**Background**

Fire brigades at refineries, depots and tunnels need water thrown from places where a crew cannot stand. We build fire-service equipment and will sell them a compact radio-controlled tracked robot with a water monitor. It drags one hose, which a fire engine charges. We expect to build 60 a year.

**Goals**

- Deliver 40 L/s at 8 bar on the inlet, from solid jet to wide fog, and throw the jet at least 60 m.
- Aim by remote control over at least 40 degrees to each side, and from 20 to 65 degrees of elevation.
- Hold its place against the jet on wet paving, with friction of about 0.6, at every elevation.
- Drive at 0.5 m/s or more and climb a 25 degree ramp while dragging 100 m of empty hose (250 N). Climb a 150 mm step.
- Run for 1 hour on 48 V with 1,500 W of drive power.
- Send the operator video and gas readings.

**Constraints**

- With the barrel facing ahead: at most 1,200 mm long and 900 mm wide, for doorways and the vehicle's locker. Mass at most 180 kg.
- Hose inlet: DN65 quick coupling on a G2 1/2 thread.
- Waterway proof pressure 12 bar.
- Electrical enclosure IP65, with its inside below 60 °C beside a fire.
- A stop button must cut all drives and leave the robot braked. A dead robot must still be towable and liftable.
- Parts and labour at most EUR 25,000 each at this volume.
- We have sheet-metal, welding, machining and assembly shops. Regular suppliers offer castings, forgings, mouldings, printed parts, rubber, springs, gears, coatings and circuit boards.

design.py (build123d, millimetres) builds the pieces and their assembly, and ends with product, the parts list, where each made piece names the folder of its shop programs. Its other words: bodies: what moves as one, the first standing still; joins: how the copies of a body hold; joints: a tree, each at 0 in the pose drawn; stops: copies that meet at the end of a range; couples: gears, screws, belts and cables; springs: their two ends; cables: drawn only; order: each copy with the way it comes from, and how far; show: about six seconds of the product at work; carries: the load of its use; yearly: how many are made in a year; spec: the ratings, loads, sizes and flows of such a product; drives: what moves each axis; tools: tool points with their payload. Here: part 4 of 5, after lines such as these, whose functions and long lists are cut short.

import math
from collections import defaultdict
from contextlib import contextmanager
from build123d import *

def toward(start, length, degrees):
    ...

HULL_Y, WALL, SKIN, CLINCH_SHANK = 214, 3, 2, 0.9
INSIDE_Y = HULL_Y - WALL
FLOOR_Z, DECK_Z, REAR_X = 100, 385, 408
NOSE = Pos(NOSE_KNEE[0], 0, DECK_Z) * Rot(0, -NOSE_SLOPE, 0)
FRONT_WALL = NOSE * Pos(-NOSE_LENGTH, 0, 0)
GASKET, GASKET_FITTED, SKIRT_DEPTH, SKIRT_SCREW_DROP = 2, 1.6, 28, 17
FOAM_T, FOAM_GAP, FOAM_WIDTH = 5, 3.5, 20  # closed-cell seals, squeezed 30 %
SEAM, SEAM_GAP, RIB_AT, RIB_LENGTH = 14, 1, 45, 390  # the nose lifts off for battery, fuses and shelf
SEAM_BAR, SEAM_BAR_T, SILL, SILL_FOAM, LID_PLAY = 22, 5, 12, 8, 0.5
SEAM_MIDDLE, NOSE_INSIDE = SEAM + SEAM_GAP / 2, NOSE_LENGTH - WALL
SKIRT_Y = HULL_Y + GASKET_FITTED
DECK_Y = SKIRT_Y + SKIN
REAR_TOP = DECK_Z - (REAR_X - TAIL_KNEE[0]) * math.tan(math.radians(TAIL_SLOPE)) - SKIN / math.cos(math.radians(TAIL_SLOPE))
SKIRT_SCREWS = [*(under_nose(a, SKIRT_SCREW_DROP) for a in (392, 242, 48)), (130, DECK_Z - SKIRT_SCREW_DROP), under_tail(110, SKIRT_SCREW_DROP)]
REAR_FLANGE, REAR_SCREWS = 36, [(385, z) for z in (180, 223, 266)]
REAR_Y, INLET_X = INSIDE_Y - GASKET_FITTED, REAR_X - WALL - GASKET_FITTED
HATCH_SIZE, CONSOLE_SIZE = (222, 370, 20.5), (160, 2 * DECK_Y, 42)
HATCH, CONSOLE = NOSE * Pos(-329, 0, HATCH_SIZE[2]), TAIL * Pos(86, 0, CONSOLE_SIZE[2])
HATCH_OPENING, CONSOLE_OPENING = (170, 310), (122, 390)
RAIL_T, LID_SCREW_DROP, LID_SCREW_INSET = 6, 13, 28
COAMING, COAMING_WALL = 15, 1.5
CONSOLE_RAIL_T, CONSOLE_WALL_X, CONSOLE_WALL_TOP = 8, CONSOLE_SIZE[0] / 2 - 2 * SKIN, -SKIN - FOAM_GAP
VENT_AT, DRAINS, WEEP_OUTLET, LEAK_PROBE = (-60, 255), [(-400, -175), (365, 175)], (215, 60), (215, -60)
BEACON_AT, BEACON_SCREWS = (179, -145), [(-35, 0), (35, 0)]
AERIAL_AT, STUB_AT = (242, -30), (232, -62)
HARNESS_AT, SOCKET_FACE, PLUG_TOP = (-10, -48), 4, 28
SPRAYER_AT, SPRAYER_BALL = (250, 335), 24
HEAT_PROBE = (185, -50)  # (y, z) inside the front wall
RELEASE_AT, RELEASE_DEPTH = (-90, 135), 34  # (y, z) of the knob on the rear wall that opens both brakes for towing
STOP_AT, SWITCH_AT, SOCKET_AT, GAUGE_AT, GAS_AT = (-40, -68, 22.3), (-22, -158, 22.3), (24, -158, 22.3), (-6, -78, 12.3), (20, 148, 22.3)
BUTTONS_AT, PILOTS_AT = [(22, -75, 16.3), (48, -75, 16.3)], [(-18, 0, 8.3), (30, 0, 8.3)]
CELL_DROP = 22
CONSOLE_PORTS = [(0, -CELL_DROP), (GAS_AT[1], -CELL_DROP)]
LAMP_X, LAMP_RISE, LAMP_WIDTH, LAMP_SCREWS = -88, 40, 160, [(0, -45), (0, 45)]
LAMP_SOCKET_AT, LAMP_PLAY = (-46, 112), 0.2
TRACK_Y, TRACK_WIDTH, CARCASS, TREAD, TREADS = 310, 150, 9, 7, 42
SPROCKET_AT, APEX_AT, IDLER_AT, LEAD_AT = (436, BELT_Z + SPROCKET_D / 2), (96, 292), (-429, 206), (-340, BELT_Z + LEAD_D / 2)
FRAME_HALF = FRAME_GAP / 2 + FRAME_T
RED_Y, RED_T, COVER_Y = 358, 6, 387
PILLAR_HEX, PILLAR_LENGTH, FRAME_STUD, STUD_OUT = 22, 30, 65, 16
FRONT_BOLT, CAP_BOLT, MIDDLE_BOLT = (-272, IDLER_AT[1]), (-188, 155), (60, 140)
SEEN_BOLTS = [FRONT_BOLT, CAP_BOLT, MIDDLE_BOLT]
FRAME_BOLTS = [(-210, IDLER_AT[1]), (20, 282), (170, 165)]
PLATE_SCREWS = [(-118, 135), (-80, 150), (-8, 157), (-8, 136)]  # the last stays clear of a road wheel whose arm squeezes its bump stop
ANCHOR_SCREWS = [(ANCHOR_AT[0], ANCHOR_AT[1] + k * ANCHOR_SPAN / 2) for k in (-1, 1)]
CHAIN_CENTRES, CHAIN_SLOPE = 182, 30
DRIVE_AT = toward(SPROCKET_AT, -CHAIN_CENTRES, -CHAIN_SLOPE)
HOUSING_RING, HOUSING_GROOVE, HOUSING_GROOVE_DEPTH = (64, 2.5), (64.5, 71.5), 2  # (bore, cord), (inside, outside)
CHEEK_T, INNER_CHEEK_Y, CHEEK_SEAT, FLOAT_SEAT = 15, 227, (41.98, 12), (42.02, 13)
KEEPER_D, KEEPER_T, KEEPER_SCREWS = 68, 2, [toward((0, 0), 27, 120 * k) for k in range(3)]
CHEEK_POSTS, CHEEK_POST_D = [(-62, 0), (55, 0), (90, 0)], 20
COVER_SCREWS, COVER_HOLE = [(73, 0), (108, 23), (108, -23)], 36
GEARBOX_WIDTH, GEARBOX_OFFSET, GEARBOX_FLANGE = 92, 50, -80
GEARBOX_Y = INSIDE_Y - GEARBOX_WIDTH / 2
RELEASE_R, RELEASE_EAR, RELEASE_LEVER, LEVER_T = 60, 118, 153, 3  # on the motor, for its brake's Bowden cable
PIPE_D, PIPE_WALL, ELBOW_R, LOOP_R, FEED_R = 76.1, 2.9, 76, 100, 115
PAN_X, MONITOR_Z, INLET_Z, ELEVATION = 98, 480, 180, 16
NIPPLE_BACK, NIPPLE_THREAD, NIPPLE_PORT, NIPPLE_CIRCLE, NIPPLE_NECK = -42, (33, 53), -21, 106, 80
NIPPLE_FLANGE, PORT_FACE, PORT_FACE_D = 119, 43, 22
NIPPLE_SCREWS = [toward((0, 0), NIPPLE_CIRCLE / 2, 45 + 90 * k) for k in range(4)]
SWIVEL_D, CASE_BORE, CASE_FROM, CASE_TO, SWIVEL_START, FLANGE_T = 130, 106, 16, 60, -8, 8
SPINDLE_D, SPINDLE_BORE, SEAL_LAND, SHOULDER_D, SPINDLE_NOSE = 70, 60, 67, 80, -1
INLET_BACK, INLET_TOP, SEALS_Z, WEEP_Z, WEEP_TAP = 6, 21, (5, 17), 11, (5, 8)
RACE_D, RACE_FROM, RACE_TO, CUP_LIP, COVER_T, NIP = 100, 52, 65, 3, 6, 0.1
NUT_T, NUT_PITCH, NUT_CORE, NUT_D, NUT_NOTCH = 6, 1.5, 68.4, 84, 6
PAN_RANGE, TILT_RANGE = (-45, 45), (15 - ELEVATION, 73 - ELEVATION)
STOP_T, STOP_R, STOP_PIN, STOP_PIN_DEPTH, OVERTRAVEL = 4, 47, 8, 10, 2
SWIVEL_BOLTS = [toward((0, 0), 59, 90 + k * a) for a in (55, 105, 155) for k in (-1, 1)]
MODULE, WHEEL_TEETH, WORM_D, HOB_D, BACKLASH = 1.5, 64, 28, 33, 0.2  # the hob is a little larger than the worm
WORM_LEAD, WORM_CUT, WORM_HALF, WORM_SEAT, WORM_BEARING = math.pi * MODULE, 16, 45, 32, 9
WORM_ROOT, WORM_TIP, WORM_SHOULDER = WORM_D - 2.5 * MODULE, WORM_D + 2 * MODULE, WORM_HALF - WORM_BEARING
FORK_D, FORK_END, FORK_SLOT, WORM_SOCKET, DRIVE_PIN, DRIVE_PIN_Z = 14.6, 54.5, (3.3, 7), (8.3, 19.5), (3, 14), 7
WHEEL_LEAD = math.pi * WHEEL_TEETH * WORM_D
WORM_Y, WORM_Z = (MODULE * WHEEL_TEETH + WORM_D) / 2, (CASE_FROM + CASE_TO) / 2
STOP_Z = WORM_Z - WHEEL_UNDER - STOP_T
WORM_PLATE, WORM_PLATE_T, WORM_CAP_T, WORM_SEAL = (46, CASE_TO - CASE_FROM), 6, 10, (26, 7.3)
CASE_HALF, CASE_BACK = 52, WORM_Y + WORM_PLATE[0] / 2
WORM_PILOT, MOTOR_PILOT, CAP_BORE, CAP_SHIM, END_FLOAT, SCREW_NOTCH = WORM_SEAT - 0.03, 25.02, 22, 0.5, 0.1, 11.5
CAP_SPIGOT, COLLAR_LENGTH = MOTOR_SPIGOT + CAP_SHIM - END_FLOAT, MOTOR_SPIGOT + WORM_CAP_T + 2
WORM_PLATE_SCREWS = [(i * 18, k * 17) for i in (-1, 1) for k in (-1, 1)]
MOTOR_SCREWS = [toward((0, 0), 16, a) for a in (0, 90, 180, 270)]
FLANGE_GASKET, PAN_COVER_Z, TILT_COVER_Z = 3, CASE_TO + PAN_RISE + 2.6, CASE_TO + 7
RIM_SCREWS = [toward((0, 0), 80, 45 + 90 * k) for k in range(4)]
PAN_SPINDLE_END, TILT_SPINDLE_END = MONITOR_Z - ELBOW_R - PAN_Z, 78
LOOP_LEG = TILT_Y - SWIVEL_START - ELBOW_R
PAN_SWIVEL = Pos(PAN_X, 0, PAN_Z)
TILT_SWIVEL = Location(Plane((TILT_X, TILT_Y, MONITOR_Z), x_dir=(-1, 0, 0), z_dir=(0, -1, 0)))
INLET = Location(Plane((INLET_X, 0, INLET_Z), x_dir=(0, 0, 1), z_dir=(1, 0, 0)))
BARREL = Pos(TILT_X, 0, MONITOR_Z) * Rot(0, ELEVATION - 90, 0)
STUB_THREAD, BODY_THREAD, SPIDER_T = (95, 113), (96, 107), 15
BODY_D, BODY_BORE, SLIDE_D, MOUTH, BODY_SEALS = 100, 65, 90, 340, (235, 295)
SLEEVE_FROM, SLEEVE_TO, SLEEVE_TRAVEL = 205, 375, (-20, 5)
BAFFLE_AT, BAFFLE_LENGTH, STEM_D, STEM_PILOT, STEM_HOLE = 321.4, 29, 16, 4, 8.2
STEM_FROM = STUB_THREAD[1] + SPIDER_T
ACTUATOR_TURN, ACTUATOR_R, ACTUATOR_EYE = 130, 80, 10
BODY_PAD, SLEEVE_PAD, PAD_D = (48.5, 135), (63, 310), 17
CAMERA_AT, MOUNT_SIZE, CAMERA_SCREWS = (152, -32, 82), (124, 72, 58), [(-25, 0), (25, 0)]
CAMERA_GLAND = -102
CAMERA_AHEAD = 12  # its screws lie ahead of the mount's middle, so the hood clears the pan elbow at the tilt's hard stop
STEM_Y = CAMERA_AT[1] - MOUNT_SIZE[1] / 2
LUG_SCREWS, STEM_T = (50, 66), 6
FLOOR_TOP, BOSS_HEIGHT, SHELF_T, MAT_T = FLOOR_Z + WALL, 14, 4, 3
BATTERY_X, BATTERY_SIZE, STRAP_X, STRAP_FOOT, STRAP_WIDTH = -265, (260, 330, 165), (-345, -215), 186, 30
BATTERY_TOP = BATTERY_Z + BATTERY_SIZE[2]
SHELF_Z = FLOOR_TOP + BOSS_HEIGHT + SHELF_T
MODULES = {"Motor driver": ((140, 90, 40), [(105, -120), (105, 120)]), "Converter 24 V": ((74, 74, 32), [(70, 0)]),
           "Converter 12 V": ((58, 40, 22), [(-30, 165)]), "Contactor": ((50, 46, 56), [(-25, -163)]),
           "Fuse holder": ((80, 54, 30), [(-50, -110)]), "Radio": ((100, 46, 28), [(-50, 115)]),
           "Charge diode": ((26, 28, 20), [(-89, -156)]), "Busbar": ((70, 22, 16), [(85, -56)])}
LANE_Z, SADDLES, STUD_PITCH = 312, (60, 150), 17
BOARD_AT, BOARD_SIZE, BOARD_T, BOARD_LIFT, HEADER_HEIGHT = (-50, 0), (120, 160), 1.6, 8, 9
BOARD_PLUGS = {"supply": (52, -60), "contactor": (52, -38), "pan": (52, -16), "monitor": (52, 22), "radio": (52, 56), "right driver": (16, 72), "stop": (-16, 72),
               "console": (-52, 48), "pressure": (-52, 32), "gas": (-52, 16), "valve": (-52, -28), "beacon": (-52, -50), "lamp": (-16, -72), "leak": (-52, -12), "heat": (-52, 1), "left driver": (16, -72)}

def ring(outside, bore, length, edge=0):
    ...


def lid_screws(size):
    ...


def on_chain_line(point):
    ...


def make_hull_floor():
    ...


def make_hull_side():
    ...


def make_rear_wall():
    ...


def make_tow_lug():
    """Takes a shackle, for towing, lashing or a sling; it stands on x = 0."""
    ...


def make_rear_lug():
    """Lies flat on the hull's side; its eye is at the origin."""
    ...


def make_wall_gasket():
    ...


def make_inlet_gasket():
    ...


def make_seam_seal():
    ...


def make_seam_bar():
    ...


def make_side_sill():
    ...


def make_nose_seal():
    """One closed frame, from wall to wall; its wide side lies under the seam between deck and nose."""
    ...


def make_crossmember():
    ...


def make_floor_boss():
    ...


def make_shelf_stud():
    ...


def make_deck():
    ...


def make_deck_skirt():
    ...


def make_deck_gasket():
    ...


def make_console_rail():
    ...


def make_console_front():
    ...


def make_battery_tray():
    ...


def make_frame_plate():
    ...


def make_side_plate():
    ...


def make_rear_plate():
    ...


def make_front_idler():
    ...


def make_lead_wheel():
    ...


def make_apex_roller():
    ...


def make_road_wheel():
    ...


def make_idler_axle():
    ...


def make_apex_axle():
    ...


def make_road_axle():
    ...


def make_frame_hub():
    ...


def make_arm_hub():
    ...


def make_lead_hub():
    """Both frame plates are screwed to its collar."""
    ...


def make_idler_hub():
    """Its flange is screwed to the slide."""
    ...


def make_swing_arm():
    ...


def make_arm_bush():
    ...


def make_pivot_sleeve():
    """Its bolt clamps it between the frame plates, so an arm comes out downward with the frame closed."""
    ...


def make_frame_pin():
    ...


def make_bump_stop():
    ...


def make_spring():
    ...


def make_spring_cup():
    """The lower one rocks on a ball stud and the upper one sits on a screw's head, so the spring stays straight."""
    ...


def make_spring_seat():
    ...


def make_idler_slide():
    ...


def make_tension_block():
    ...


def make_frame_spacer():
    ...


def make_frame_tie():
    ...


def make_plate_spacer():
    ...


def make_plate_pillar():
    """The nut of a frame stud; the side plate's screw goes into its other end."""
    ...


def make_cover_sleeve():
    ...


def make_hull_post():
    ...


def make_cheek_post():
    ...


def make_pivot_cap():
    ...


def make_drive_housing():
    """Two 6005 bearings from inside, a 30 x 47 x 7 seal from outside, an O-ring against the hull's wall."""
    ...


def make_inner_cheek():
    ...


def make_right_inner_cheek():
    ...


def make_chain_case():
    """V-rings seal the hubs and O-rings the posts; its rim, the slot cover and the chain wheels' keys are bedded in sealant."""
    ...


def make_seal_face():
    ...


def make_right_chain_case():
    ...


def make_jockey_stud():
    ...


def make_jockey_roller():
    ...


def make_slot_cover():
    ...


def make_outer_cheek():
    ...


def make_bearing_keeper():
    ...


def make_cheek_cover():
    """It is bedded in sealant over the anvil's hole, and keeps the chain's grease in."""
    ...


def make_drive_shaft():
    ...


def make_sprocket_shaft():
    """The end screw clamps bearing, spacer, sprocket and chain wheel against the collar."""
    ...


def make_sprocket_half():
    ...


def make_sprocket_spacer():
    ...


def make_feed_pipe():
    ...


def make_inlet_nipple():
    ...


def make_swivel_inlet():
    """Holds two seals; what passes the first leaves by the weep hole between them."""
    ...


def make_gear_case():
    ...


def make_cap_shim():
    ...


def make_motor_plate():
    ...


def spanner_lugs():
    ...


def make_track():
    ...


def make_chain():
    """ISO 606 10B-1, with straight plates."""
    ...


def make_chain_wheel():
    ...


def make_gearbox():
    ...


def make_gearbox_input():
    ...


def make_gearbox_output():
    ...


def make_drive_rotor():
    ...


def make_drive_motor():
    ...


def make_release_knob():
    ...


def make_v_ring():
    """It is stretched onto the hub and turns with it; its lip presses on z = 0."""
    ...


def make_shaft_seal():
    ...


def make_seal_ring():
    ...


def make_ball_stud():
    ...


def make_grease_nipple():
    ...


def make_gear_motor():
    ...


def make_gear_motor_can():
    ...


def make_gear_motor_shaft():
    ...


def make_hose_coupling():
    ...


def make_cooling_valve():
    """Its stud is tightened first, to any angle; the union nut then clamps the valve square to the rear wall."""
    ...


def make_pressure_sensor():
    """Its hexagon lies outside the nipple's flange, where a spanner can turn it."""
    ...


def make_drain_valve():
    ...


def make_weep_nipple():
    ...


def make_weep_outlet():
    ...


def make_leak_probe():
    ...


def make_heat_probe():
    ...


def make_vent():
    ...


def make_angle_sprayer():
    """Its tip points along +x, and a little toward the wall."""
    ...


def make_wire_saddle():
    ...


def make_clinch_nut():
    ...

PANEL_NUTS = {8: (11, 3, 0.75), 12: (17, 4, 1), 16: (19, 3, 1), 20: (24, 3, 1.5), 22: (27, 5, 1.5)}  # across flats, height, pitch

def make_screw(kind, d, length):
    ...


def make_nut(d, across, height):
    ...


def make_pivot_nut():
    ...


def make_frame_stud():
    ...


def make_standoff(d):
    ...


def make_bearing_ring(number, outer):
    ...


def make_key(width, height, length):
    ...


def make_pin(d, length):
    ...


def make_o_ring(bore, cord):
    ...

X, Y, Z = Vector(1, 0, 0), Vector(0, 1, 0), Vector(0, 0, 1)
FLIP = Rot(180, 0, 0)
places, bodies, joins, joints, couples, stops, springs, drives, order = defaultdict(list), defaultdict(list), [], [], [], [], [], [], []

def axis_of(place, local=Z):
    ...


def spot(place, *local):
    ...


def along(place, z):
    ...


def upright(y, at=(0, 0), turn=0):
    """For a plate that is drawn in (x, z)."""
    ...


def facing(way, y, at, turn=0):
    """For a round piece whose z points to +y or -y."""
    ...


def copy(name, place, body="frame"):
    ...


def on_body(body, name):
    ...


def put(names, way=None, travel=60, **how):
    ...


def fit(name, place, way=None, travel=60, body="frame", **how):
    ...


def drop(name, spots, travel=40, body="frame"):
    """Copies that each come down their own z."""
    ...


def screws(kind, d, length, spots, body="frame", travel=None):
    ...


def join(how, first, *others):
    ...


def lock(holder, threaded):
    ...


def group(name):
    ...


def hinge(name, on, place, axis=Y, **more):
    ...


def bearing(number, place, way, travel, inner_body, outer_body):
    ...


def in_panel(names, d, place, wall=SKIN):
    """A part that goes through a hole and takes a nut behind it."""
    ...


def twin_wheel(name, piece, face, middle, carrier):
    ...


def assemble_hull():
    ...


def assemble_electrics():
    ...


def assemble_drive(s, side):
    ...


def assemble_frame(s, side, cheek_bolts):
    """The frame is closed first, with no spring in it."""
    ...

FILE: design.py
def assemble_track(s, side):
    out, y, frame_face = Y * s, s * TRACK_Y, s * (TRACK_Y + FRAME_HALF)
    inner_cheek, (inner_half, outer_half), shafts = assemble_drive(s, side)
    cheek_bolts = [on_chain_line(p) for p in CHEEK_POSTS]
    with group(f"{side} frame"):
        wheels = assemble_frame(s, side, cheek_bolts)
        runners = [twin_wheel(*wheel) for wheel in wheels]
    put([f"@{side} frame"], out, 150)
    drop("Plate pillar", [facing(s, frame_face, at) for at in SEEN_BOLTS], 70)
    drop("Washer M10", [facing(s, frame_face, at) for at in FRAME_BOLTS])
    screws("Cap", 10, 50, [facing(s, frame_face + s * 2.5, at) for at in FRAME_BOLTS])
    drop("Plate spacer", [facing(s, frame_face, at) for at in cheek_bolts])
    with group(f"{side} outer cheek"):
        cheek, keeper = fit("Outer cheek", facing(-s, s * RED_Y, DRIVE_AT, -CHAIN_SLOPE)), facing(-s, s * RED_Y, SPROCKET_AT, -CHAIN_SLOPE)
        floating, locating = [bearing("6004", along(place, RED_Y), -out, 20, body, "frame") for place, body, _ in shafts]
        for (*_, shaft), (inner, _) in zip(shafts, (floating, locating)):
            join("press", shaft, inner)
        join("press", cheek, locating[1])
        drop("Bearing keeper", [keeper], 10)
        lock(cheek, screws("Cap", 4, 8, [keeper * Pos(*at, KEEPER_T) for at in KEEPER_SCREWS]))
    put([f"@{side} outer cheek"], out, 30)  # pressed on with an anvil behind each shaft
    back = facing(-s, s * INNER_CHEEK_Y, SPROCKET_AT, -CHAIN_SLOPE)
    drop("Cheek cover", [back], 10)
    lock(inner_cheek, screws("Cap", 4, 8, [back * Pos(*at, KEEPER_T) for at in KEEPER_SCREWS]))
    screws("Cap", 10, 90, [facing(s, s * (RED_Y + CHEEK_T), at) for at in cheek_bolts])
    for place, body, shaft in shafts:
        drop("Washer M8", [along(place, RED_Y + CHEEK_SEAT[1])], 10, body)
        lock(shaft, screws("Button", 8, 16, [along(place, RED_Y + CHEEK_SEAT[1] + 2)], body))
    track = fit("Track", upright(y), in_place="wound")  # endless: it is slid on with the idler drawn back and the wheels' outer halves off
    for (name, *_, carrier), runner in zip(wheels, runners):
        couples.append({"follows": name, "drive": f"{side} sprocket", "between": [runner, outer_half if carrier == "frame" else inner_half], "belt": track})
    face = frame_face + s * (PILLAR_LENGTH + RED_T)
    fit("Side plate", upright(face - s * RED_T / 2), out, 40)
    drop("Washer M10", [facing(s, face, at) for at in (FRONT_BOLT, MIDDLE_BOLT)])
    screws("Hex", 10, 20, [facing(s, face + s * 2.5, at) for at in (FRONT_BOLT, MIDDLE_BOLT)])
    drop("Pivot cap", [facing(s, face, CAP_BOLT)])
    screws("Sunk", 10, 25, [facing(s, face + s * 8, CAP_BOLT)])
    screws("Button", 5, 16, [facing(s, face, at) for at in PLATE_SCREWS])
    screws("Button", 6, 16, [facing(s, face, at) for at in ANCHOR_SCREWS])
    drop("Cover sleeve", [facing(s, s * (RED_Y + CHEEK_T), on_chain_line(p)) for p in COVER_SCREWS])
    fit("Rear plate", upright(s * (COVER_Y + RED_T / 2), DRIVE_AT, -CHAIN_SLOPE), out, 20)
    screws("Button", 6, 30, [facing(s, s * (COVER_Y + RED_T), on_chain_line(p)) for p in COVER_SCREWS])


def assemble_gear_case(name, swivel, body):
    """Seals, stop pin, case, worm and motor go onto a swivel's inlet on the bench, before the wheel is there."""
    axis, worm_body, worm_at, motor_at = axis_of(swivel), f"{name} worm", worm_place(swivel), worm_motor_place(swivel)
    far, collar, way = along(worm_at, -CASE_HALF - CAP_SHIM) * FLIP, along(worm_at, -WORM_HALF) * FLIP, -axis_of(worm_at)
    for z in SEALS_Z:
        fit("Swivel O-ring", along(swivel, z), axis, 30, body)
    join("press", fit("Stop pin", swivel * Pos(0, -STOP_R, INLET_TOP - STOP_PIN_DEPTH), axis, 15, body), on_body(body, "Swivel inlet"))
    fit("Gear case", swivel, axis, 20, body)
    for x, y in SWIVEL_BOLTS:
        screws("Hex", 6, 20, [swivel * Pos(x, y, INLET_BACK) * FLIP], body)
    drop("Grease nipple", [swivel * Pos(0, -SWIVEL_D / 2, WORM_Z) * Rot(90, 0, 0)], 10, body)
    with group(worm_body):
        worm = fit("Worm", worm_at, body=worm_body)
        for z, end in ((WORM_SHOULDER, -way), (-WORM_HALF, way)):
            join("press", worm, bearing("6002", along(worm_at, z), end, 25, worm_body, body)[0])
    put([f"@{worm_body}"], way, CASE_HALF + FORK_END + 1)
    drop("Cap shim", [along(far, -CAP_SHIM)], 15, body)
    with group(f"{name} worm cap"):
        join("press", fit("Worm cap", far, body=body), fit("Worm seal", along(far, WORM_CAP_T - 0.3) * FLIP, way, 10, body))
        fit("Hand collar", collar, -way, 22, worm_body)
    put([f"@{name} worm cap"], way, 20)
    screws("Cap", 4, 16, [far * Pos(x, y, WORM_CAP_T) for x, y in WORM_PLATE_SCREWS], body)
    lock(worm, screws("Hex", 8, 30, [along(collar, COLLAR_LENGTH)], worm_body))  # a spanner turns the axis without power
    with group(f"{name} motor"):
        motor, _, shaft = put([copy("Gear motor", motor_at, body), copy("Gear motor can", motor_at, body), copy("Gear motor shaft", motor_at, worm_body)])
        join("press", *drop("Drive pin", [motor_at * Pos(-DRIVE_PIN[1] / 2, 0, DRIVE_PIN_Z) * Rot(0, 90, 0)], 30, worm_body), shaft)
        fit("Motor plate", along(worm_at, CASE_HALF), axis_of(motor_at), 30, body)
        screws("Sunk", 4, 12, [motor_at * Pos(x, y, WORM_PLATE_T) for x, y in MOTOR_SCREWS], body, 25)
    put([f"@{name} motor"], -way, 30)
    screws("Cap", 4, 12, [worm_at * Pos(x, y, CASE_HALF + WORM_PLATE_T) for x, y in WORM_PLATE_SCREWS], body)
    drives.append({"joint": name, "by": [motor, shaft], "rated": 54, "peak": 75, "speed": 10, "brake": False})  # 2.7 N m x 64 x 0.31; the worm locks itself


def drop_into_mesh(name, unit, swivel, travel):
    """A spindle goes into its case with a slight turn, along the helix of its wheel."""
    put([f"@{unit}"], axis_of(swivel), travel, lead=round(WHEEL_LEAD), at=spot(swivel, 0, 0, 0))
    couples.append({"follows": f"{name} worm", "drive": name, "ratio": WHEEL_TEETH, "between": [on_body(f"{name} worm", "Worm"), on_body(name, "Worm wheel")]})


def assemble_spindle(spindle, cover, cover_z, swivel, body, fixed_body):
    """Cover, bearing, cup, worm wheel, stop and nut, from the spindle's free end."""
    way, keyed = -axis_of(swivel), swivel * KEYED
    with group(f"{body} cover"):
        fit(cover, swivel, body=fixed_body)
        fit("Cover O-ring", along(swivel, cover_z + COVER_T - 3.35), -way, 10, fixed_body)
    put([f"@{body} cover"], way, 85)
    join("press", spindle, bearing("7013", along(swivel, RACE_FROM), way, 70, body, fixed_body)[0])
    fit(f"{body.title()} cup", swivel, way, 80, fixed_body)
    drop("Wheel key", [keyed * Pos(SPINDLE_D / 2 - 3, 0, WORM_Z) * Rot(0, 90, 0)], 10, body)
    fit("Worm wheel", along(keyed, WORM_Z), way, 60, body)
    fit(f"{body.title()} stop", along(keyed, STOP_Z), way, 40, body)
    lock(spindle, [fit("Ring nut", along(swivel, STOP_Z - NUT_T), way, 30, body)])


def assemble_feed():
    with group("feed"):
        pipe = fit("Feed pipe", Location(Plane(spot(INLET, 0, 0, NIPPLE_BACK), x_dir=Z, z_dir=-X)))
        join("weld", pipe, fit("Inlet nipple", INLET, X), fit("Swivel inlet", PAN_SWIVEL, Z))  # TIG
        assemble_gear_case("pan", PAN_SWIVEL, "frame")
        drop("Weep nipple", [WEEP], 10)
        drop("Port sealing washer", [along(VALVE, -2)])
        drop("Cooling valve", [VALVE], 15)
        drop("Port sealing washer", [along(SENSOR, -2)])
        drop("Pressure sensor", [SENSOR], 15)
        drop("Inlet gasket", [INLET], 60)
    put(["@feed"], path=[[0, 0, -1], [450, 0, 0]])
    for s, side in ((-1, "Hull side-1"), (1, "Hull side-2")):
        join("glue", side, fit("Wall gasket", upright(s * (INSIDE_Y - GASKET / 2)), X, 50))
    join("glue", "Hull floor-1", fit("Seam seal", Pos(REAR_X - FOAM_WIDTH / 2, 0, FLOOR_TOP), X, 30))
    with group("rear wall"):
        wall = fit("Rear wall", Location())
        for s in (-1, 1):
            join("press", wall, *drop("Clinch nut", [facing(-s, s * (REAR_Y - WALL), at) for at in REAR_SCREWS], 10))
        in_panel(["Release knob"], 12, RELEASE_KNOB, WALL)
    put(["@rear wall"], X, 100)
    for s in (-1, 1):
        low, *high = [facing(s, s * HULL_Y, at) for at in REAR_SCREWS]
        screws("Hex", 6, 12, high, travel=200)
        put([copy("Hex screw M6x12", low)], path=[[0, s * 13, 0], [150, 0, 0]])  # from the rear, between hull and belt
    lock("Inlet nipple-1", screws("Button", 6, 12, [INLET * Pos(x, y, WALL + GASKET_FITTED) for x, y in NIPPLE_SCREWS]))
    drop("Hose coupling", [along(INLET, NIPPLE_THREAD[0])])


def weld_rails(sheet, rail, lid, size, t):
    rails = put([copy(rail, lid * upright(s * (size[1] / 2 - SKIN - LID_PLAY - t / 2))) for s in (-1, 1)], axis_of(lid))
    join("weld", sheet, *rails)  # TIG, along their inner side only
    return rails


def assemble_deck():
    join("glue", *drop("Nose seal", [NOSE * Pos(-SEAM_MIDDLE, 0, -SKIN - FOAM_GAP)]), "Seam bar-1", "Seam bar-2", "Side sill-1", "Side sill-2")
    for s, wall in ((-1, "Hull side-1"), (1, "Hull side-2")):
        join("glue", wall, fit("Deck gasket", upright(s * (HULL_Y + GASKET / 2)), Y * s, 10))
    with group("deck"):
        deck = fit("Deck", Location())
        join("weld", deck, *[fit("Deck skirt", upright(s * (SKIRT_Y + SKIN / 2)), Y * s) for s in (-1, 1)])
        rails = weld_rails(deck, "Console rail", CONSOLE, CONSOLE_SIZE, CONSOLE_RAIL_T)
        for name, way in (("Console front", -1), ("Console back", 1)):
            join("weld", fit(name, CONSOLE * Location(Plane.YZ.offset(way * (CONSOLE_WALL_X - RAIL_T / 2))), axis_of(CONSOLE)), deck, *rails)
        for name, (y, z) in zip(("Sprayer", "Gas cell"), CONSOLE_PORTS):
            in_panel([name], 12, CONSOLE * Pos(CONSOLE_WALL_X, y, z) * Rot(0, 90, 0), RAIL_T)
        join("glue", deck, fit("Top seal", Pos(REAR_X, 0, REAR_TOP), -Z, 40))
        put([copy(name, Pos(*BEACON_AT, DECK_Z)) for name in ("Beacon", "Beacon lens", "Beacon guard")], Z)
        screws("Button", 5, 10, [Pos(*BEACON_AT, DECK_Z - SKIN) * Pos(x, y) * FLIP for x, y in BEACON_SCREWS])
        for name, d, at in (("Whip aerial", 12, AERIAL_AT), ("Video aerial", 12, STUB_AT), ("Deck socket", 20, HARNESS_AT)):
            in_panel([name], d, Pos(*at, DECK_Z))
    put(["@deck"], axis_of(NOSE), 150)  # it stays on, and is bedded on the walls' edges in sealant
    for s in (-1, 1):
        screws("Button", 6, 12, [facing(s, s * DECK_Y, at) for at in SKIRT_SCREWS[3:]])


def assemble_nose():
    with group("nose"):
        cover = fit("Nose cover", Location())
        join("weld", cover, *drop("Cover rib", [NOSE * Pos(-RIB_AT, 0, -SKIN - COAMING / 2) * Rot(180, 0, 90)]))
        join("weld", cover, *[fit("Nose skirt", upright(s * (HULL_Y + LID_PLAY + SKIN / 2)), Y * s) for s in (-1, 1)])  # TIG, from outside only, dressed flush
        weld_rails(cover, "Hatch rail", HATCH, HATCH_SIZE, RAIL_T)
        for k, name in enumerate(("Short coaming", "Long coaming") * 2):
            side = HATCH * Rot(0, 0, 90 * k) * Pos(0, (HATCH_OPENING[1 - k % 2] + COAMING) / 2, COAMING / 2 - HATCH_SIZE[2])
            join("weld", cover, *drop(name, [side]))
    put(["@nose"], path=[list(axis_of(NOSE) * 8), list(axis_of(NOSE, X) * -180), list(axis_of(NOSE) * 60)])
    for s in (-1, 1):
        drop("Nose screw", [facing(s, s * (INSIDE_Y + CLINCH_SHANK), at) for at in SKIRT_SCREWS[:3]], 13)  # a ring spanner reaches the foremost from above


def close_lid(name, lid, size):
    put([f"@{name}"], axis_of(lid), 50)
    for s in (-1, 1):
        drop("Lid screw", [lid * facing(s, s * (size[1] / 2 - SKIN - LID_PLAY), at) for at in lid_screws(size)], 12)


def assemble_hatch():
    join("glue", fit("Hatch seal", along(HATCH, COAMING - HATCH_SIZE[2]), axis_of(HATCH), 30), "Long coaming-1", "Long coaming-2")
    with group("hatch"):
        bracket = HATCH * Pos(LAMP_X, 0, 0)
        feet = [bracket * Pos(25 + x, y, 0) for x, y in LAMP_SCREWS]
        join("press", fit("Hatch", HATCH), *drop("Clinch nut", [along(foot, -SKIN) * FLIP for foot in feet], 10))
        in_panel(["Lamp socket"], 12, LAMP_SOCKET)
        drop("Lamp plug", [LAMP_SOCKET], 15)
        drop("Lamp bracket", [bracket])
        screws("Button", 6, 12, [along(foot, WALL) for foot in feet])
        put([copy(name, WORK_LAMP) for name in ("Work lamp", "Lamp lens")], Z)
        for s in (-1, 1):
            screws("Button", 8, 16, [WORK_LAMP * facing(s, s * (LAMP_WIDTH / 2 + LAMP_PLAY + WALL), (0, 0))])
    close_lid("hatch", HATCH, HATCH_SIZE)


def assemble_console():
    join("glue", *drop("Console seal", [along(CONSOLE, CONSOLE_WALL_TOP)], 50), "Console rail-1", "Console rail-2", "Console front-1", "Console back-1")
    with group("console"):
        fit("Console", CONSOLE)
        parts = [(["Stop button", "Stop head"], STOP_AT), (["Main switch"], SWITCH_AT), (["Charge socket"], SOCKET_AT), (["Charge gauge"], GAUGE_AT),
                 (["Gas head", "Gas window"], GAS_AT), *[(["Push button"], at) for at in BUTTONS_AT], *[(["Pilot lamp"], at) for at in PILOTS_AT]]
        for names, (x, y, hole) in parts:
            in_panel(names, int(hole), CONSOLE * Pos(x, y))
        fit("Stop contacts", CONSOLE * Pos(*STOP_AT[:2]), -axis_of(CONSOLE), 40)
    close_lid("console", CONSOLE, CONSOLE_SIZE)


def assemble_nozzle():
    jet, turned = axis_of(BARREL), BARREL * Rot(0, 0, ACTUATOR_TURN)
    fit("Stub O-ring", along(BARREL, STUB_THREAD[0] - 2.35), jet, 30, "tilt")
    with group("nozzle"):
        fit("Nozzle body", turned, body="tilt")
        for lug in spanner_lugs():
            screws("Cap", 6, 8, [turned * lug], "tilt")
        with group("stem"):
            fit("Spider", along(BARREL, STUB_THREAD[1]), body="tilt")
            stem, = drop("Baffle stem", [along(BARREL, STEM_FROM)], 20, "tilt")
            lock(stem, screws("Button", 8, 30, [along(BARREL, STUB_THREAD[1]) * FLIP], "tilt"))
        put(["@stem"], -jet, 240)
        drop("Baffle", [along(BARREL, BAFFLE_AT)], 30, "tilt")
        lock(stem, screws("Button", 8, 40, [along(BARREL, BAFFLE_AT + BAFFLE_LENGTH)], "tilt"))
        for z in BODY_SEALS:
            drop("Sleeve O-ring", [along(BARREL, z)], 120, "tilt")
        drop("Pattern sleeve", [turned], 160, "sleeve")
        eyes = [turned * Pos(r, 0, z) * Rot(0, 90, 0) for r, z in (BODY_PAD, SLEEVE_PAD)]
        drop("Body pillar", eyes[:1], 20, "tilt")
        drop("Sleeve pillar", eyes[1:], 20, "sleeve")
        actuator = put([copy("Actuator", ACTUATOR_AT, "tilt"), copy("Actuator rod", ACTUATOR_AT, "sleeve")], axis_of(eyes[0]))
        for eye, pad, length, body in zip(eyes, (BODY_PAD, SLEEVE_PAD), (45, 30), ("tilt", "sleeve")):
            screws("Button", 6, length, [along(eye, ACTUATOR_R + ACTUATOR_EYE / 2 - pad[0])], body)
    put(["@nozzle"], jet, 40)  # it is screwed on with the barrel raised, and has its actuator on already
    lock("Barrel stub-1", ["Nozzle body-1"])
    with group("camera"):
        stem_at = BARREL * Location(Plane((0, STEM_Y - STEM_T, 0), x_dir=Z, z_dir=Y))
        join("weld", fit("Camera mount", CAMERA_MOUNT, body="tilt"), fit("Camera stem", stem_at, -Y, 20, "tilt"))
        put([copy(name, CAMERA_BASE, "tilt") for name in ("Camera", "Camera hood", "Camera window")], axis_of(CAMERA_BASE))
        screws("Button", 6, 12, [CAMERA_BASE * Pos(x, y, -SKIN) * FLIP for x, y in CAMERA_SCREWS], "tilt")
    put(["@camera"], -Y, 130)
    screws("Button", 6, 16, [stem_at * Pos(x, 0) * FLIP for x in LUG_SCREWS], "tilt")
    joints.append({"name": "sleeve", "type": "slide", "on": "tilt", "moves": "sleeve", "at": spot(BARREL, 0, 0, SLEEVE_FROM), "axis": list(jet), "range": list(SLEEVE_TRAVEL)})
    drives.append({"joint": "sleeve", "by": actuator, "rated": 400, "peak": 500, "speed": 5, "brake": False})


def assemble_monitor():
    hinge("pan", "frame", along(PAN_SWIVEL, WORM_Z), Z, range=list(PAN_RANGE))
    hinge("tilt", "pan", along(TILT_SWIVEL, WORM_Z), Y, range=list(TILT_RANGE))
    for name, on, swivel in (("pan worm", "frame", PAN_SWIVEL), ("tilt worm", "pan", TILT_SWIVEL)):
        hinge(name, on, worm_place(swivel), axis_of(worm_place(swivel)))
    with group("monitor"):
        leg = Location(Plane((PAN_X, ELBOW_R, MONITOR_Z), x_dir=-X, z_dir=Y))
        loop = fit("Loop pipe", leg, body="pan")
        elbow = fit("Elbow", along(PAN_SWIVEL * KEYED, PAN_SPINDLE_END), -Y, 20, "pan")
        spindle = fit("Pan spindle", PAN_SWIVEL * KEYED, -Z, 20, "pan")
        join("weld", elbow, loop, spindle)  # TIG
        join("weld", loop, fit("Swivel inlet", TILT_SWIVEL, -Y, 20, "pan"))
        assemble_spindle(spindle, "Deck flange", PAN_COVER_Z, PAN_SWIVEL, "pan", "frame")
        assemble_gear_case("tilt", TILT_SWIVEL, "pan")
        with group("barrel"):
            elbow = fit("Elbow", BARREL * Location(Plane((0, ELBOW_R, 0), x_dir=Z, z_dir=-Y)), body="tilt")
            spindle = fit("Tilt spindle", TILT_SWIVEL * KEYED, Y, 20, "tilt")
            join("weld", elbow, spindle, fit("Barrel stub", BARREL, axis_of(BARREL), 20, "tilt"),
                 fit("Camera lug", BARREL * Location(Plane((0, 0, 0), x_dir=Z, z_dir=-X)), -Y, 20, "tilt"))
            assemble_spindle(spindle, "Tilt cover", TILT_COVER_Z, TILT_SWIVEL, "tilt", "pan")
        drop_into_mesh("tilt", "barrel", TILT_SWIVEL, 65)
        for x, y in SWIVEL_BOLTS:
            screws("Hex", 6, 25, [TILT_SWIVEL * Pos(x, y, TILT_COVER_Z + COVER_T)], "pan")
        for z in (0, LOOP_LEG - 12):
            join("clamp", fit("Hose clamp", along(leg, z) * Rot(0, 0, 110), body="pan", in_place="opened"), loop)
    join("glue", "Deck-1", *drop("Flange gasket", [Pos(PAN_X, 0, DECK_Z)]))
    drop_into_mesh("pan", "monitor", PAN_SWIVEL, 75)
    for x, y in SWIVEL_BOLTS:
        seat = PAN_SWIVEL * Pos(x, y, PAN_COVER_Z + COVER_T)
        drop("Bolt sealing washer", [seat], 10)
        screws("Hex", 6, 30, [along(seat, 1)])
    screws("Sunk", 4, 16, [PAN_SWIVEL * Pos(x, y, PAN_COVER_Z + COVER_T) for x, y in RIM_SCREWS])
    drop("Harness plug", [Pos(*HARNESS_AT, DECK_Z)], 12)
    join("tie", fit("Motor tie", MOTOR_TIE, body="pan", in_place="tied"), "Gear motor can-2")
    join("tie", fit("Elbow tie", ELBOW_TIE, body="tilt", in_place="tied"), "Elbow-2")


def motor_place(s):
    return Location(Plane((DRIVE_AT[0] + GEARBOX_FLANGE, s * GEARBOX_Y, DRIVE_AT[1] + GEARBOX_OFFSET), x_dir=Z, z_dir=-X))


def worm_place(swivel):
    """Both motors point to the rear; the pan motor comes out through the console's opening."""
    return Location(Plane(spot(swivel, 0, WORM_Y, WORM_Z), x_dir=-axis_of(swivel, Y), z_dir=X))


def worm_motor_place(swivel):
    return along(worm_place(swivel), CASE_HALF + WORM_PLATE_T) * FLIP


KEYED = Rot(0, 0, 90)
BOARD = Pos(*BOARD_AT, SHELF_Z + BOARD_LIFT)
VALVE = Pos(*spot(INLET, PORT_FACE + 2, 0, NIPPLE_PORT))
SENSOR = INLET * Pos(0, -PORT_FACE - 2, NIPPLE_PORT) * Rot(90, 0, 0)
WEEP = PAN_SWIVEL * Pos(0, SWIVEL_D / 2, WEEP_Z) * Rot(-90, 0, 0)
MOTOR_TIE = along(worm_motor_place(TILT_SWIVEL), -60) * Rot(0, 0, -90)
ELBOW_TIE = BARREL * Location(Plane((0, *toward((ELBOW_R, ELBOW_R), ELBOW_R, 225)), x_dir=X, z_dir=Z - Y))
HEAT_PROBE_AT = FRONT_WALL * Pos(WALL, *HEAT_PROBE) * Rot(0, 90, 0)
RELEASE_KNOB = Pos(REAR_X, *RELEASE_AT) * Rot(0, 90, 0)
LAMP_SOCKET = HATCH * Pos(*LAMP_SOCKET_AT)
WORK_LAMP = Pos(*spot(HATCH, LAMP_X, 0, LAMP_RISE))
CAMERA_MOUNT = BARREL * Location(Plane(CAMERA_AT, x_dir=Z, z_dir=X))
CAMERA_BASE = CAMERA_MOUNT * Pos(CAMERA_AHEAD, 0)
ACTUATOR_AT = BARREL * Rot(0, 0, ACTUATOR_TURN) * Pos(ACTUATOR_R, 0, BODY_PAD[1])

assemble_hull()
assemble_track(-1, "left")
assemble_track(1, "right")
assemble_feed()
assemble_deck()
assemble_electrics()
assemble_monitor()
assemble_console()
assemble_nose()  # last but for the hatch and the nozzle, since every lead is plugged in through the open nose
assemble_hatch()
assemble_nozzle()


# Wiring

def cable(d, finish, *corners, body="frame"):
    """Straight runs with bends of four diameters. A body's name among the corners hands the cable on to that body."""
    points, carriers = [], []
    for corner in corners:
        if isinstance(corner, str):
            body = corner
        else:
            points.append(Vector(*corner))
            carriers.append(body)
    ways = [(b - a).normalized() for a, b in zip(points, points[1:])]
    through = [(carriers[0], points[0], ways[0])]
    for carrier, point, before, after in zip(carriers[1:], points[1:], ways, ways[1:]):
        lead = BEND * d * math.tan(math.radians(before.get_angle(after) / 2))
        through += [(carrier, point - before * lead, before), (carrier, point + after * lead, after)]
    through.append((carriers[-1], points[-1], ways[-1]))
    return {"d": d, "finish": finish, "through": [[carrier, [round(v, 2) for v in at], [round(v, 4) for v in way]] for carrier, at, way in through]}


def socket(name, across, z, number=0):
    """From a height down into a module's socket."""
    (length, _, height), spots = MODULES[name]
    x, y = spots[number][0] + 10 - length / 2, spots[number][1] + across
    return [(x, y, z), (x, y, SHELF_Z + height + 8)]


def minus(number, z):
    """From a height down onto a stud of the busbar."""
    (_, _, height), [(x, y)] = MODULES["Busbar"]
    x += (number - 1.5) * STUD_PITCH
    return [(x, y, z), (x, y, SHELF_Z + height + 8)]


def plug(name, z, across=0):
    """From a height down onto a plug of the control board."""
    x, y, top = spot(BOARD, *BOARD_PLUGS[name], BOARD_T + HEADER_HEIGHT)
    return [(x, y + across, z), (x, y + across, top)]


def from_console(at, depth, z, across=0):
    """From the back of a part on the console down to a height."""
    start, down = Vector(*spot(CONSOLE, at[0], at[1] + across, -depth)), -axis_of(CONSOLE)
    return [tuple(start), tuple(start + down * ((z - start.Z) / down.Z))]


def by_wall(start, y, end):
    """Across to a hull wall, along it through the saddles, and across again."""
    (x, _, z), to = start[-1], end[0][0]
    return [*start, (x, y, z), (to, y, z), *end]


def drive_leads(s, number):
    (x, y, z), (signal_x, _, signal_z) = spot(motor_place(s), 50, 0, 100), spot(motor_place(s), 49, 0, 140)
    return [cable(8, ORANGE_CORD, (x, y - s * 12, z - 6), (x, s * 94, z - 6), (x - 40, s * 94, 222), *socket("Motor driver", -s * 26, 195, number)),
            cable(5, CORD, (signal_x, y - s * 12, signal_z - 6), (signal_x, s * 112, signal_z - 6), *socket("Motor driver", -s * 8, 190, number)),
            cable(4, GREY_CORD, *plug(("left driver", "right driver")[number], 188)[::-1], *socket("Motor driver", -s * 37, 188, number))]


def brake_release(s, *corners):
    """A Bowden cable from the knob to a motor's abutment, and its bare wire on to the lever."""
    sheath, wire = ([spot(motor_place(s), RELEASE_R, 0, z) for z in ends] for ends in ((10, RELEASE_EAR), (RELEASE_EAR + LEVER_T, RELEASE_LEVER)))
    start = [spot(RELEASE_KNOB, 0, 3 * s, -RELEASE_DEPTH - run) for run in (0, 40)]
    return [cable(5, "black plastic", *start, *corners, *sheath), cable(1.5, "stainless steel", *wire)]


def over_tilt(beside, *end):
    """From the tilt motor's plug along the motor, and in a slack bow round the tilt axis."""
    on_motor, on_elbow = [spot(MOTOR_TIE, 23.5, beside, z) for z in (-25, 34)], [spot(ELBOW_TIE, PIPE_D / 2 + 2.6, beside, z) for z in (-22, 26)]
    return cable(5, CORD, spot(TILT_PLUG, 3.2 * beside, -12, 3), spot(TILT_PLUG, 3.2 * beside, -42, 3), *on_motor, (-20 - beside, 64, 535), "tilt", *on_elbow, *end, body="pan")


BEND, CORD, RED_CORD, ORANGE_CORD, GREY_CORD, TUBE = 4, "black rubber", "red plastic", "orange plastic", "grey plastic", "blue plastic"
PACK_X, PACK_Z = BATTERY_X + BATTERY_SIZE[0] / 2, BATTERY_TOP + 8
PAN_PLUG, TILT_PLUG = along(worm_motor_place(PAN_SWIVEL), -137), along(worm_motor_place(TILT_SWIVEL), -137)
LOW, MIDDLE, HIGH = LANE_Z - 10, LANE_Z, LANE_Z + 10

# The console's leads end in plugs or ring terminals, and are long enough to stand it on edge; monitor and lamp unplug outside
# Rails
#   48 V, 80 A: battery with BMS > fuse (10 mm2) > main switch > contactor > two motor drivers (6 mm2, 25 A each, 50 A peak).
#   Minus: each driver and the converters have their own lead to the busbar, and that has one to the battery.
#   24 V, 10 A: main switch > 10 A fuse (also for the gauge and the 12 V converter) > converter > control board > monitor drives, lamp, beacon, valve, gas head, pressure sensor, contactor coil.
#   12 V, 3 A: converter > radio > camera.   5 V, 0.5 A: on the board, for its controller and transceivers only.
#   54.6 V, 15 A: charge socket > diode, which keeps the socket's pins dead > 20 A fuse > the battery's charge port.
#   Lamp, beacon, valve, gas head, pressure sensor, pilot lamps, camera and either encoder each have a fuse on the board, and the gas, pressure and video signals
#   a fuse and a clamp, so a burnt lead leaves the robot driving. The CAN pair has a TVS array at each driver's plug.
#   Plugs of one series and pin count have the same pin-out, so a lead fits no socket in which it would do harm.
# Loads and inputs
#   Track motors 750 W, their brakes and encoders: each on its motor driver, by an orange power cable and a black signal cable; CAN and enable from the board.
#   Pan motor: H-bridge U4 (2.7 A), plug "pan".   Tilt motor: U5 (2.7 A).   Sleeve actuator: U6 (1 A).
#   Their SSI encoders: 24 V, and a clock pair and a data pair each on the RS-422 transceivers U7 and U8, whose lines bear 60 V.
#   Tilt motor, actuator and camera share the heat-sleeved harness on plug "monitor", which branches at the tilt motor's plug.
#   Stop button, plug "stop": one contact feeds the contactor's coil and the H-bridges, so it cuts every drive and the brakes close; the other tells the controller.
#   Work lamp, beacon, cooling valve, contactor and pilot lamps: low-side outputs Q1 to Q6.   Buttons: plug "console".   Gas head: 4 to 20 mA, plug "gas".
#   Pressure sensor in the inlet: 4 to 20 mA, plug "pressure"; above 5 bar, or with no signal, the controller holds the barrel above 35 degrees.
#   Leak probe on the hull's floor: plug "leak".   Heat probe on the front wall: plug "heat"; at 50 C the controller opens the cooling valve and warns the operator.
cables = [
    cable(7, RED_CORD, (PACK_X, -118, PACK_Z), *socket("Fuse holder", -8, PACK_Z)),  # battery plus
    cable(7, CORD, (PACK_X, -102, PACK_Z), (-10, -102, PACK_Z), *minus(1, PACK_Z)),  # battery minus
    cable(7, RED_CORD, *from_console(SWITCH_AT, 40, LOW, -5), (262, -135, LOW), (205, -202, LOW), (-80, -202, LOW), *socket("Fuse holder", -18, LOW)),
    cable(7, RED_CORD, *from_console(SWITCH_AT, 40, MIDDLE, 5), (262, -122, MIDDLE), (205, -192, MIDDLE), (30, -192, MIDDLE), *socket("Contactor", -14, MIDDLE)),
    cable(6, RED_CORD, *socket("Contactor", 5, 215)[::-1], (12, -150, 215), (12, -150, 165), (38, -150, 165)),
    cable(6, RED_CORD, *socket("Contactor", 14, 222)[::-1], (-5, 40, 222), *socket("Motor driver", -17, 222, 1)),
    cable(6, CORD, *minus(2, 204)[::-1], *socket("Motor driver", 17, 204)),
    cable(6, CORD, *minus(3, 178)[::-1], (80, 30, 190), *socket("Motor driver", -32, 200, 1)),
    cable(3, RED_CORD, *socket("Contactor", -8, 232)[::-1], *socket("Fuse holder", -1, 232)),
    cable(3, RED_CORD, *socket("Fuse holder", 3, 238)[::-1], *socket("Converter 24 V", -18, 238)),
    cable(3, CORD, *minus(0, 184)[::-1], *socket("Converter 24 V", -28, 184)),
    cable(5, CORD, *socket("Converter 24 V", 24, 208)[::-1], *socket("Converter 12 V", 8, 208)),  # 48 V looped on
    cable(6, CORD, *socket("Converter 24 V", -6, 190)[::-1], *plug("supply", 190)),
    cable(4, CORD, *socket("Converter 12 V", -8, 178)[::-1], *socket("Radio", 15, 178)),
    cable(5, GREY_CORD, *socket("Radio", -14, 180)[::-1], *plug("radio", 180)),
    cable(4, GREY_CORD, *socket("Contactor", -2, 206)[::-1], *plug("contactor", 206)),
    *drive_leads(-1, 0),
    *drive_leads(1, 1),
    cable(7, CORD, *from_console(SOCKET_AT, 26, LOW - 10), (275, -120, LOW - 10), (205, -184, LOW), (-20, -184, LOW), *socket("Charge diode", -5, LOW - 20)),
    cable(6, CORD, *socket("Charge diode", 5, 205)[::-1], *socket("Fuse holder", 11, 205)),
    cable(6, CORD, *socket("Fuse holder", 19, 215)[::-1], (-80, -50, PACK_Z), (PACK_X, -50, PACK_Z)),  # charge port
    cable(3, GREY_CORD, (*LEAK_PROBE, FLOOR_TOP + 9), (*LEAK_PROBE, 250), (0, -60, 250), *plug("leak", 250)),
    cable(3, GREY_CORD, spot(SENSOR, 0, 0, 52), spot(SENSOR, 0, 0, 72), (350, 84, 245), (0, 84, 245), *plug("pressure", 245)),
    cable(3, GREY_CORD, spot(HEAT_PROBE_AT, 0, 0, 6), (PACK_X + 7, HEAT_PROBE[0], 250), (PACK_X + 7, BOARD_PLUGS["heat"][1], 250), *plug("heat", 250)),
    cable(3, GREY_CORD, *by_wall(from_console(GAUGE_AT, 16, LOW), -193, socket("Converter 24 V", 12, LOW))),
    cable(6, GREY_CORD, *by_wall(from_console(STOP_AT, 47, HIGH), 195, plug("stop", HIGH))),
    *[cable(3, GREY_CORD, *by_wall(from_console(at, depth, LOW + 3 * k), 197, plug("console", LOW + 3 * k, 1.5 - 3 * k)))
      for k, (at, depth) in enumerate(zip(BUTTONS_AT + PILOTS_AT, (28, 28, 20, 20)), -1)],
    cable(5, GREY_CORD, *by_wall(from_console(GAS_AT, 16, MIDDLE, 4), 204, plug("gas", MIDDLE))),
    cable(3, GREY_CORD, *[spot(CONSOLE, x, GAS_AT[1] - y, -z) for x, y, z in ((CONSOLE_WALL_X - 12, 0, CELL_DROP), (56, 0, CELL_DROP), (40, 4, 36), (GAS_AT[0], 4, 36), (GAS_AT[0], 4, 16))]),
    cable(4, GREY_CORD, *by_wall([spot(VALVE, 0, 0, 74), spot(VALVE, 0, 0, 97)], 202, plug("valve", HIGH))),
    cable(5, GREY_CORD, (*BEACON_AT, DECK_Z), (*BEACON_AT, 340), (BEACON_AT[0] - 60, -120, MIDDLE), *plug("beacon", MIDDLE)),
    *[cable(3, CORD, *by_wall([(*at, DECK_Z - 14), (*at, z)], 188, socket("Radio", across, z))) for at, z, across in ((AERIAL_AT, MIDDLE, 6), (STUB_AT, MIDDLE + 4, -4))],
    cable(6, CORD, *by_wall([spot(PAN_PLUG, 0, -12, 0), spot(PAN_PLUG, 0, -46, 0)], 183, plug("pan", LOW + 5))),
    cable(5, CORD, *plug("lamp", 325)[::-1], (-190, 112, 310), (-290, 140, 290), spot(LAMP_SOCKET, 0, 0, -42), spot(LAMP_SOCKET, 0, 0, -9)),
    cable(5, CORD, spot(LAMP_SOCKET, 0, 0, PLUG_TOP), spot(LAMP_SOCKET, 0, 0, 56), spot(WORK_LAMP, 32, LAMP_WIDTH / 2 - 1.5, 16)),
    cable(9, CORD, *plug("monitor", 230)[::-1], (*HARNESS_AT, 335), (*HARNESS_AT, DECK_Z - 9)),
    cable(9, CORD, (*HARNESS_AT, DECK_Z + PLUG_TOP), (*HARNESS_AT, 464), (-55, 58, 428), "pan", (93, 56, 418), spot(TILT_PLUG, 0, -12, 0)),
    over_tilt(-2.6, spot(BARREL, 56, -38, 34), spot(CAMERA_BASE, CAMERA_GLAND, 0, -56), spot(CAMERA_BASE, CAMERA_GLAND, 0, -12)),
    over_tilt(2.6, spot(BARREL, 62, 22, 76), spot(BARREL, 25, 70, 84), spot(ACTUATOR_AT, 4, -20, -25), spot(ACTUATOR_AT, 4, -20, 12)),
    cable(6, TUBE, spot(WEEP, 0, 0, 14), spot(WEEP, 0, 0, 45), (WEEP_OUTLET[0], 80, 290), (*WEEP_OUTLET, 200), (*WEEP_OUTLET, FLOOR_TOP + 14)),  # the pan swivel weeps overboard
    *brake_release(-1, (290, -100, 262)),
    *brake_release(1, (334, 0, 120), (325, 92, 135), (290, 104, 262)),
    # Cooling water, in stainless tube 6 x 1 from the valve to the three sprayers
    *[cable(6, "stainless steel", spot(VALVE, 0, s * 28, 29), spot(VALVE, 0, s * 70, 29), (SPRAYER_AT[0], s * 120, SPRAYER_AT[1]), (SPRAYER_AT[0], s * (HULL_Y - 18), SPRAYER_AT[1])) for s in (-1, 1)],
    cable(6, "stainless steel", spot(VALVE, -14, 0, 29), spot(VALVE, -76, 0, 29), spot(CONSOLE, 32, 0, -50), spot(CONSOLE, 38, 0, -CELL_DROP), spot(CONSOLE, CONSOLE_WALL_X - 18, 0, -CELL_DROP)),
]


def copies(name, piece):
    return [place * piece for place in places[name]]


if __name__ == "__main__":
    assembly = Compound(children=[
        *copies("Hull floor", make_hull_floor()),  # Hull floor
        *copies("Floor boss", make_floor_boss()),  # Floor boss
        *copies("Battery tray", make_battery_tray()),  # Battery tray
        *copies("Shelf stud", make_shelf_stud()),  # Shelf stud
        *copies("Hull side", make_hull_side()),  # Hull side
        *copies("Crossmember", make_crossmember()),  # Crossmember
        *copies("Seam bar", make_seam_bar()),  # Seam bar
        *copies("Tow lug", make_tow_lug()),  # Tow lug
        *copies("Rear lug", make_rear_lug()),  # Rear lug
        *copies("Drain valve", make_drain_valve()),  # Drain valve
        *copies("Panel nut M12", make_nut(12, *PANEL_NUTS[12][:2])),  # Panel nut M12
        *copies("Weep outlet", make_weep_outlet()),  # Weep outlet
        *copies("Leak probe", make_leak_probe()),  # Leak probe
        *copies("Heat probe", make_heat_probe()),  # Heat probe
        *copies("Side sill", make_side_sill()),  # Side sill
        *copies("Clinch nut", make_clinch_nut()),  # Clinch nut
        *copies("Hull post", make_hull_post()),  # Hull post
        *copies("Hex screw M10x20", make_screw("Hex", 10, 20)),  # Hex screw M10x20
        *copies("Frame stud", make_frame_stud()),  # Frame stud
        *copies("Angle sprayer", make_angle_sprayer()),  # Angle sprayer
        *copies("Vent", make_vent()),  # Vent
        *copies("Wire saddle", make_wire_saddle()),  # Wire saddle
        *copies("Gearbox", make_gearbox()),  # Gearbox
        *copies("Gearbox input", make_gearbox_input()),  # Gearbox input
        *copies("Gearbox output", make_gearbox_output()),  # Gearbox output
        *copies("Drive motor", make_drive_motor()),  # Drive motor
        *copies("Drive rotor", make_drive_rotor()),  # Drive rotor
        *copies("Cap screw M5x20", make_screw("Cap", 5, 20)),  # Cap screw M5x20
        *copies("Drive shaft", make_drive_shaft()),  # Drive shaft
        *copies("Key 8x50", make_key(8, 7, 50)),  # Key 8x50
        *copies("End washer", ring(30, 8.4, 1.5)),  # End washer
        *copies("Button screw M8x16", make_screw("Button", 8, 16)),  # Button screw M8x16
        *copies("Drive housing", make_drive_housing()),  # Drive housing
        *copies("Housing O-ring", make_o_ring(*HOUSING_RING)),  # Housing O-ring
        *copies("Bearing 6005 inner ring", make_bearing_ring("6005", outer=False)),  # Bearing 6005 inner ring
        *copies("Bearing 6005 outer ring", make_bearing_ring("6005", outer=True)),  # Bearing 6005 outer ring
        *copies("Shaft seal", make_shaft_seal()),  # Shaft seal
        *copies("Seal ring", make_seal_ring()),  # Seal ring
        *copies("Inner cheek", make_inner_cheek()),  # Inner cheek
        *copies("Bearing 6004 inner ring", make_bearing_ring("6004", outer=False)),  # Bearing 6004 inner ring
        *copies("Bearing 6004 outer ring", make_bearing_ring("6004", outer=True)),  # Bearing 6004 outer ring
        *copies("Cheek post", make_cheek_post()),  # Cheek post
        *copies("Sunk screw M10x30", make_screw("Sunk", 10, 30)),  # Sunk screw M10x30
        *copies("Jockey stud", make_jockey_stud()),  # Jockey stud
        *copies("Slot cover", make_slot_cover()),  # Slot cover
        *copies("Hex screw M8x30", make_screw("Hex", 8, 30)),  # Hex screw M8x30
        *copies("Grease nipple", make_grease_nipple()),  # Grease nipple
        *copies("Sunk screw M8x45", make_screw("Sunk", 8, 45)),  # Sunk screw M8x45
        *copies("Key 8x25", make_key(8, 7, 25)),  # Key 8x25
        *copies("Chain wheel", make_chain_wheel()),  # Chain wheel
        *copies("Set screw M6x6", make_screw("Set", 6, 6)),  # Set screw M6x6
        *copies("Sprocket shaft", make_sprocket_shaft()),  # Sprocket shaft
        *copies("Chain", make_chain()),  # Chain
        *copies("Jockey roller", make_jockey_roller()),  # Jockey roller
        *copies("Chain case", make_chain_case()),  # Chain case
        *copies("Seal face", make_seal_face()),  # Seal face
        *copies("Post O-ring", make_o_ring(19, 3)),  # Post O-ring
        *copies("V-ring", make_v_ring()),  # V-ring
        *copies("Cap screw M4x12", make_screw("Cap", 4, 12)),  # Cap screw M4x12
        *copies("Sprocket half", make_sprocket_half()),  # Sprocket half
        *copies("Sprocket spacer", make_sprocket_spacer()),  # Sprocket spacer
        *copies("Frame plate", make_frame_plate()),  # Frame plate
        *copies("Frame pin", make_frame_pin()),  # Frame pin
        *copies("Swing arm", make_swing_arm()),  # Swing arm
        *copies("Arm bush", make_arm_bush()),  # Arm bush
        *copies("Pivot sleeve", make_pivot_sleeve()),  # Pivot sleeve
        *copies("Hex screw M8x40", make_screw("Hex", 8, 40)),  # Hex screw M8x40
        *copies("Pivot nut", make_pivot_nut()),  # Pivot nut
        *copies("Arm hub", make_arm_hub()),  # Arm hub
        *copies("Bearing 6202 inner ring", make_bearing_ring("6202", outer=False)),  # Bearing 6202 inner ring
        *copies("Bearing 6202 outer ring", make_bearing_ring("6202", outer=True)),  # Bearing 6202 outer ring
        *copies("Road axle", make_road_axle()),  # Road axle
        *copies("Ball stud", make_ball_stud()),  # Ball stud
        *copies("Spring cup", make_spring_cup()),  # Spring cup
        *copies("Spring", make_spring()),  # Spring
        *copies("Spring seat", make_spring_seat()),  # Spring seat
        *copies("Cap screw M6x10", make_screw("Cap", 6, 10)),  # Cap screw M6x10
        *copies("Bump stop", make_bump_stop()),  # Bump stop
        *copies("Frame hub", make_frame_hub()),  # Frame hub
        *copies("Apex axle", make_apex_axle()),  # Apex axle
        *copies("Lead hub", make_lead_hub()),  # Lead hub
        *copies("Button screw M6x14", make_screw("Button", 6, 14)),  # Button screw M6x14
        *copies("Idler hub", make_idler_hub()),  # Idler hub
        *copies("Idler axle", make_idler_axle()),  # Idler axle
        *copies("Idler slide", make_idler_slide()),  # Idler slide
        *copies("Frame spacer", make_frame_spacer()),  # Frame spacer
        *copies("Frame tie", make_frame_tie()),  # Frame tie
        *copies("Tension block", make_tension_block()),  # Tension block
        *copies("Hex screw M10x90", make_screw("Hex", 10, 90)),  # Hex screw M10x90
        *copies("Lock nut", make_nut(10, 16, 8.4)),  # Lock nut
        *copies("Button screw M6x12", make_screw("Button", 6, 12)),  # Button screw M6x12
        *copies("Road wheel", make_road_wheel()),  # Road wheel
        *copies("Washer M8", ring(24, 8.4, 2)),  # Washer M8
        *copies("Lead wheel", make_lead_wheel()),  # Lead wheel
        *copies("Apex roller", make_apex_roller()),  # Apex roller
        *copies("Front idler", make_front_idler()),  # Front idler
        *copies("Washer M10", ring(30, 10.5, 2.5)),  # Washer M10
        *copies("Cap screw M10x50", make_screw("Cap", 10, 50)),  # Cap screw M10x50
        *copies("Plate spacer", make_plate_spacer()),  # Plate spacer
        *copies("Outer cheek", make_outer_cheek()),  # Outer cheek
        *copies("Bearing keeper", make_bearing_keeper()),  # Bearing keeper
        *copies("Cheek cover", make_cheek_cover()),  # Cheek cover
        *copies("Cap screw M10x90", make_screw("Cap", 10, 90)),  # Cap screw M10x90
        *copies("Track", make_track()),  # Track
        *copies("Plate pillar", make_plate_pillar()),  # Plate pillar
        *copies("Standoff M5", make_standoff(5)),  # Standoff M5
        *copies("Standoff M6", make_standoff(6)),  # Standoff M6
        *copies("Side plate", make_side_plate()),  # Side plate
        *copies("Pivot cap", make_pivot_cap()),  # Pivot cap
        *copies("Sunk screw M10x25", make_screw("Sunk", 10, 25)),  # Sunk screw M10x25
        *copies("Button screw M5x16", make_screw("Button", 5, 16)),  # Button screw M5x16
        *copies("Cover sleeve", make_cover_sleeve()),  # Cover sleeve
        *copies("Rear plate", make_rear_plate()),  # Rear plate
        *copies("Button screw M6x30", make_screw("Button", 6, 30)),  # Button screw M6x30
        *copies("Right inner cheek", make_right_inner_cheek()),  # Right inner cheek
        *copies("Right chain case", make_right_chain_case()),  # Right chain case
        *copies("Feed pipe", make_feed_pipe()),  # Feed pipe
        *copies("Inlet nipple", make_inlet_nipple()),  # Inlet nipple
        *copies("Swivel inlet", make_swivel_inlet()),  # Swivel inlet
        *copies("Swivel O-ring", make_o_ring(66, 3.55)),  # Swivel O-ring
        *copies("Stop pin", make_pin(STOP_PIN, 20)),  # Stop pin
        *copies("Gear case", make_gear_case()),  # Gear case
        *copies("Hex screw M6x20", make_screw("Hex", 6, 20)),  # Hex screw M6x20
        *copies("Bearing 6002 inner ring", make_bearing_ring("6002", outer=False)),  # Bearing 6002 inner ring
        *copies("Bearing 6002 outer ring", make_bearing_ring("6002", outer=True)),  # Bearing 6002 outer ring
        *copies("Cap shim", make_cap_shim()),  # Cap shim
        *copies("Gear motor", make_gear_motor()),  # Gear motor
        *copies("Gear motor can", make_gear_motor_can()),  # Gear motor can
        *copies("Gear motor shaft", make_gear_motor_shaft()),  # Gear motor shaft
        *copies("Drive pin", make_pin(*DRIVE_PIN)),  # Drive pin
        *copies("Motor plate", make_motor_plate()),  # Motor plate
        *copies("Sunk screw M4x12", make_screw("Sunk", 4, 12)),  # Sunk screw M4x12
        *copies("Weep nipple", make_weep_nipple()),  # Weep nipple
        *copies("Port sealing washer", ring(20.6, 13.7, 2)),  # Port sealing washer
        *copies("Cooling valve", make_cooling_valve()),  # Cooling valve
        *copies("Pressure sensor", make_pressure_sensor()),  # Pressure sensor
        *copies("Inlet gasket", make_inlet_gasket()),  # Inlet gasket
        *copies("Wall gasket", make_wall_gasket()),  # Wall gasket
        *copies("Seam seal", make_seam_seal()),  # Seam seal
        *copies("Rear wall", make_rear_wall()),  # Rear wall
        *copies("Release knob", make_release_knob()),  # Release knob
        *copies("Hex screw M6x12", make_screw("Hex", 6, 12)),  # Hex screw M6x12
        *copies("Hose coupling", make_hose_coupling()),  # Hose coupling
        *copies("Nose seal", make_nose_seal()),  # Nose seal
        *copies("Deck gasket", make_deck_gasket()),  # Deck gasket
        *copies("Deck", make_deck()),  # Deck
        *copies("Deck skirt", make_deck_skirt()),  # Deck skirt
        *copies("Console rail", make_console_rail()),  # Console rail
        *copies("Console front", make_console_front()),  # Console front
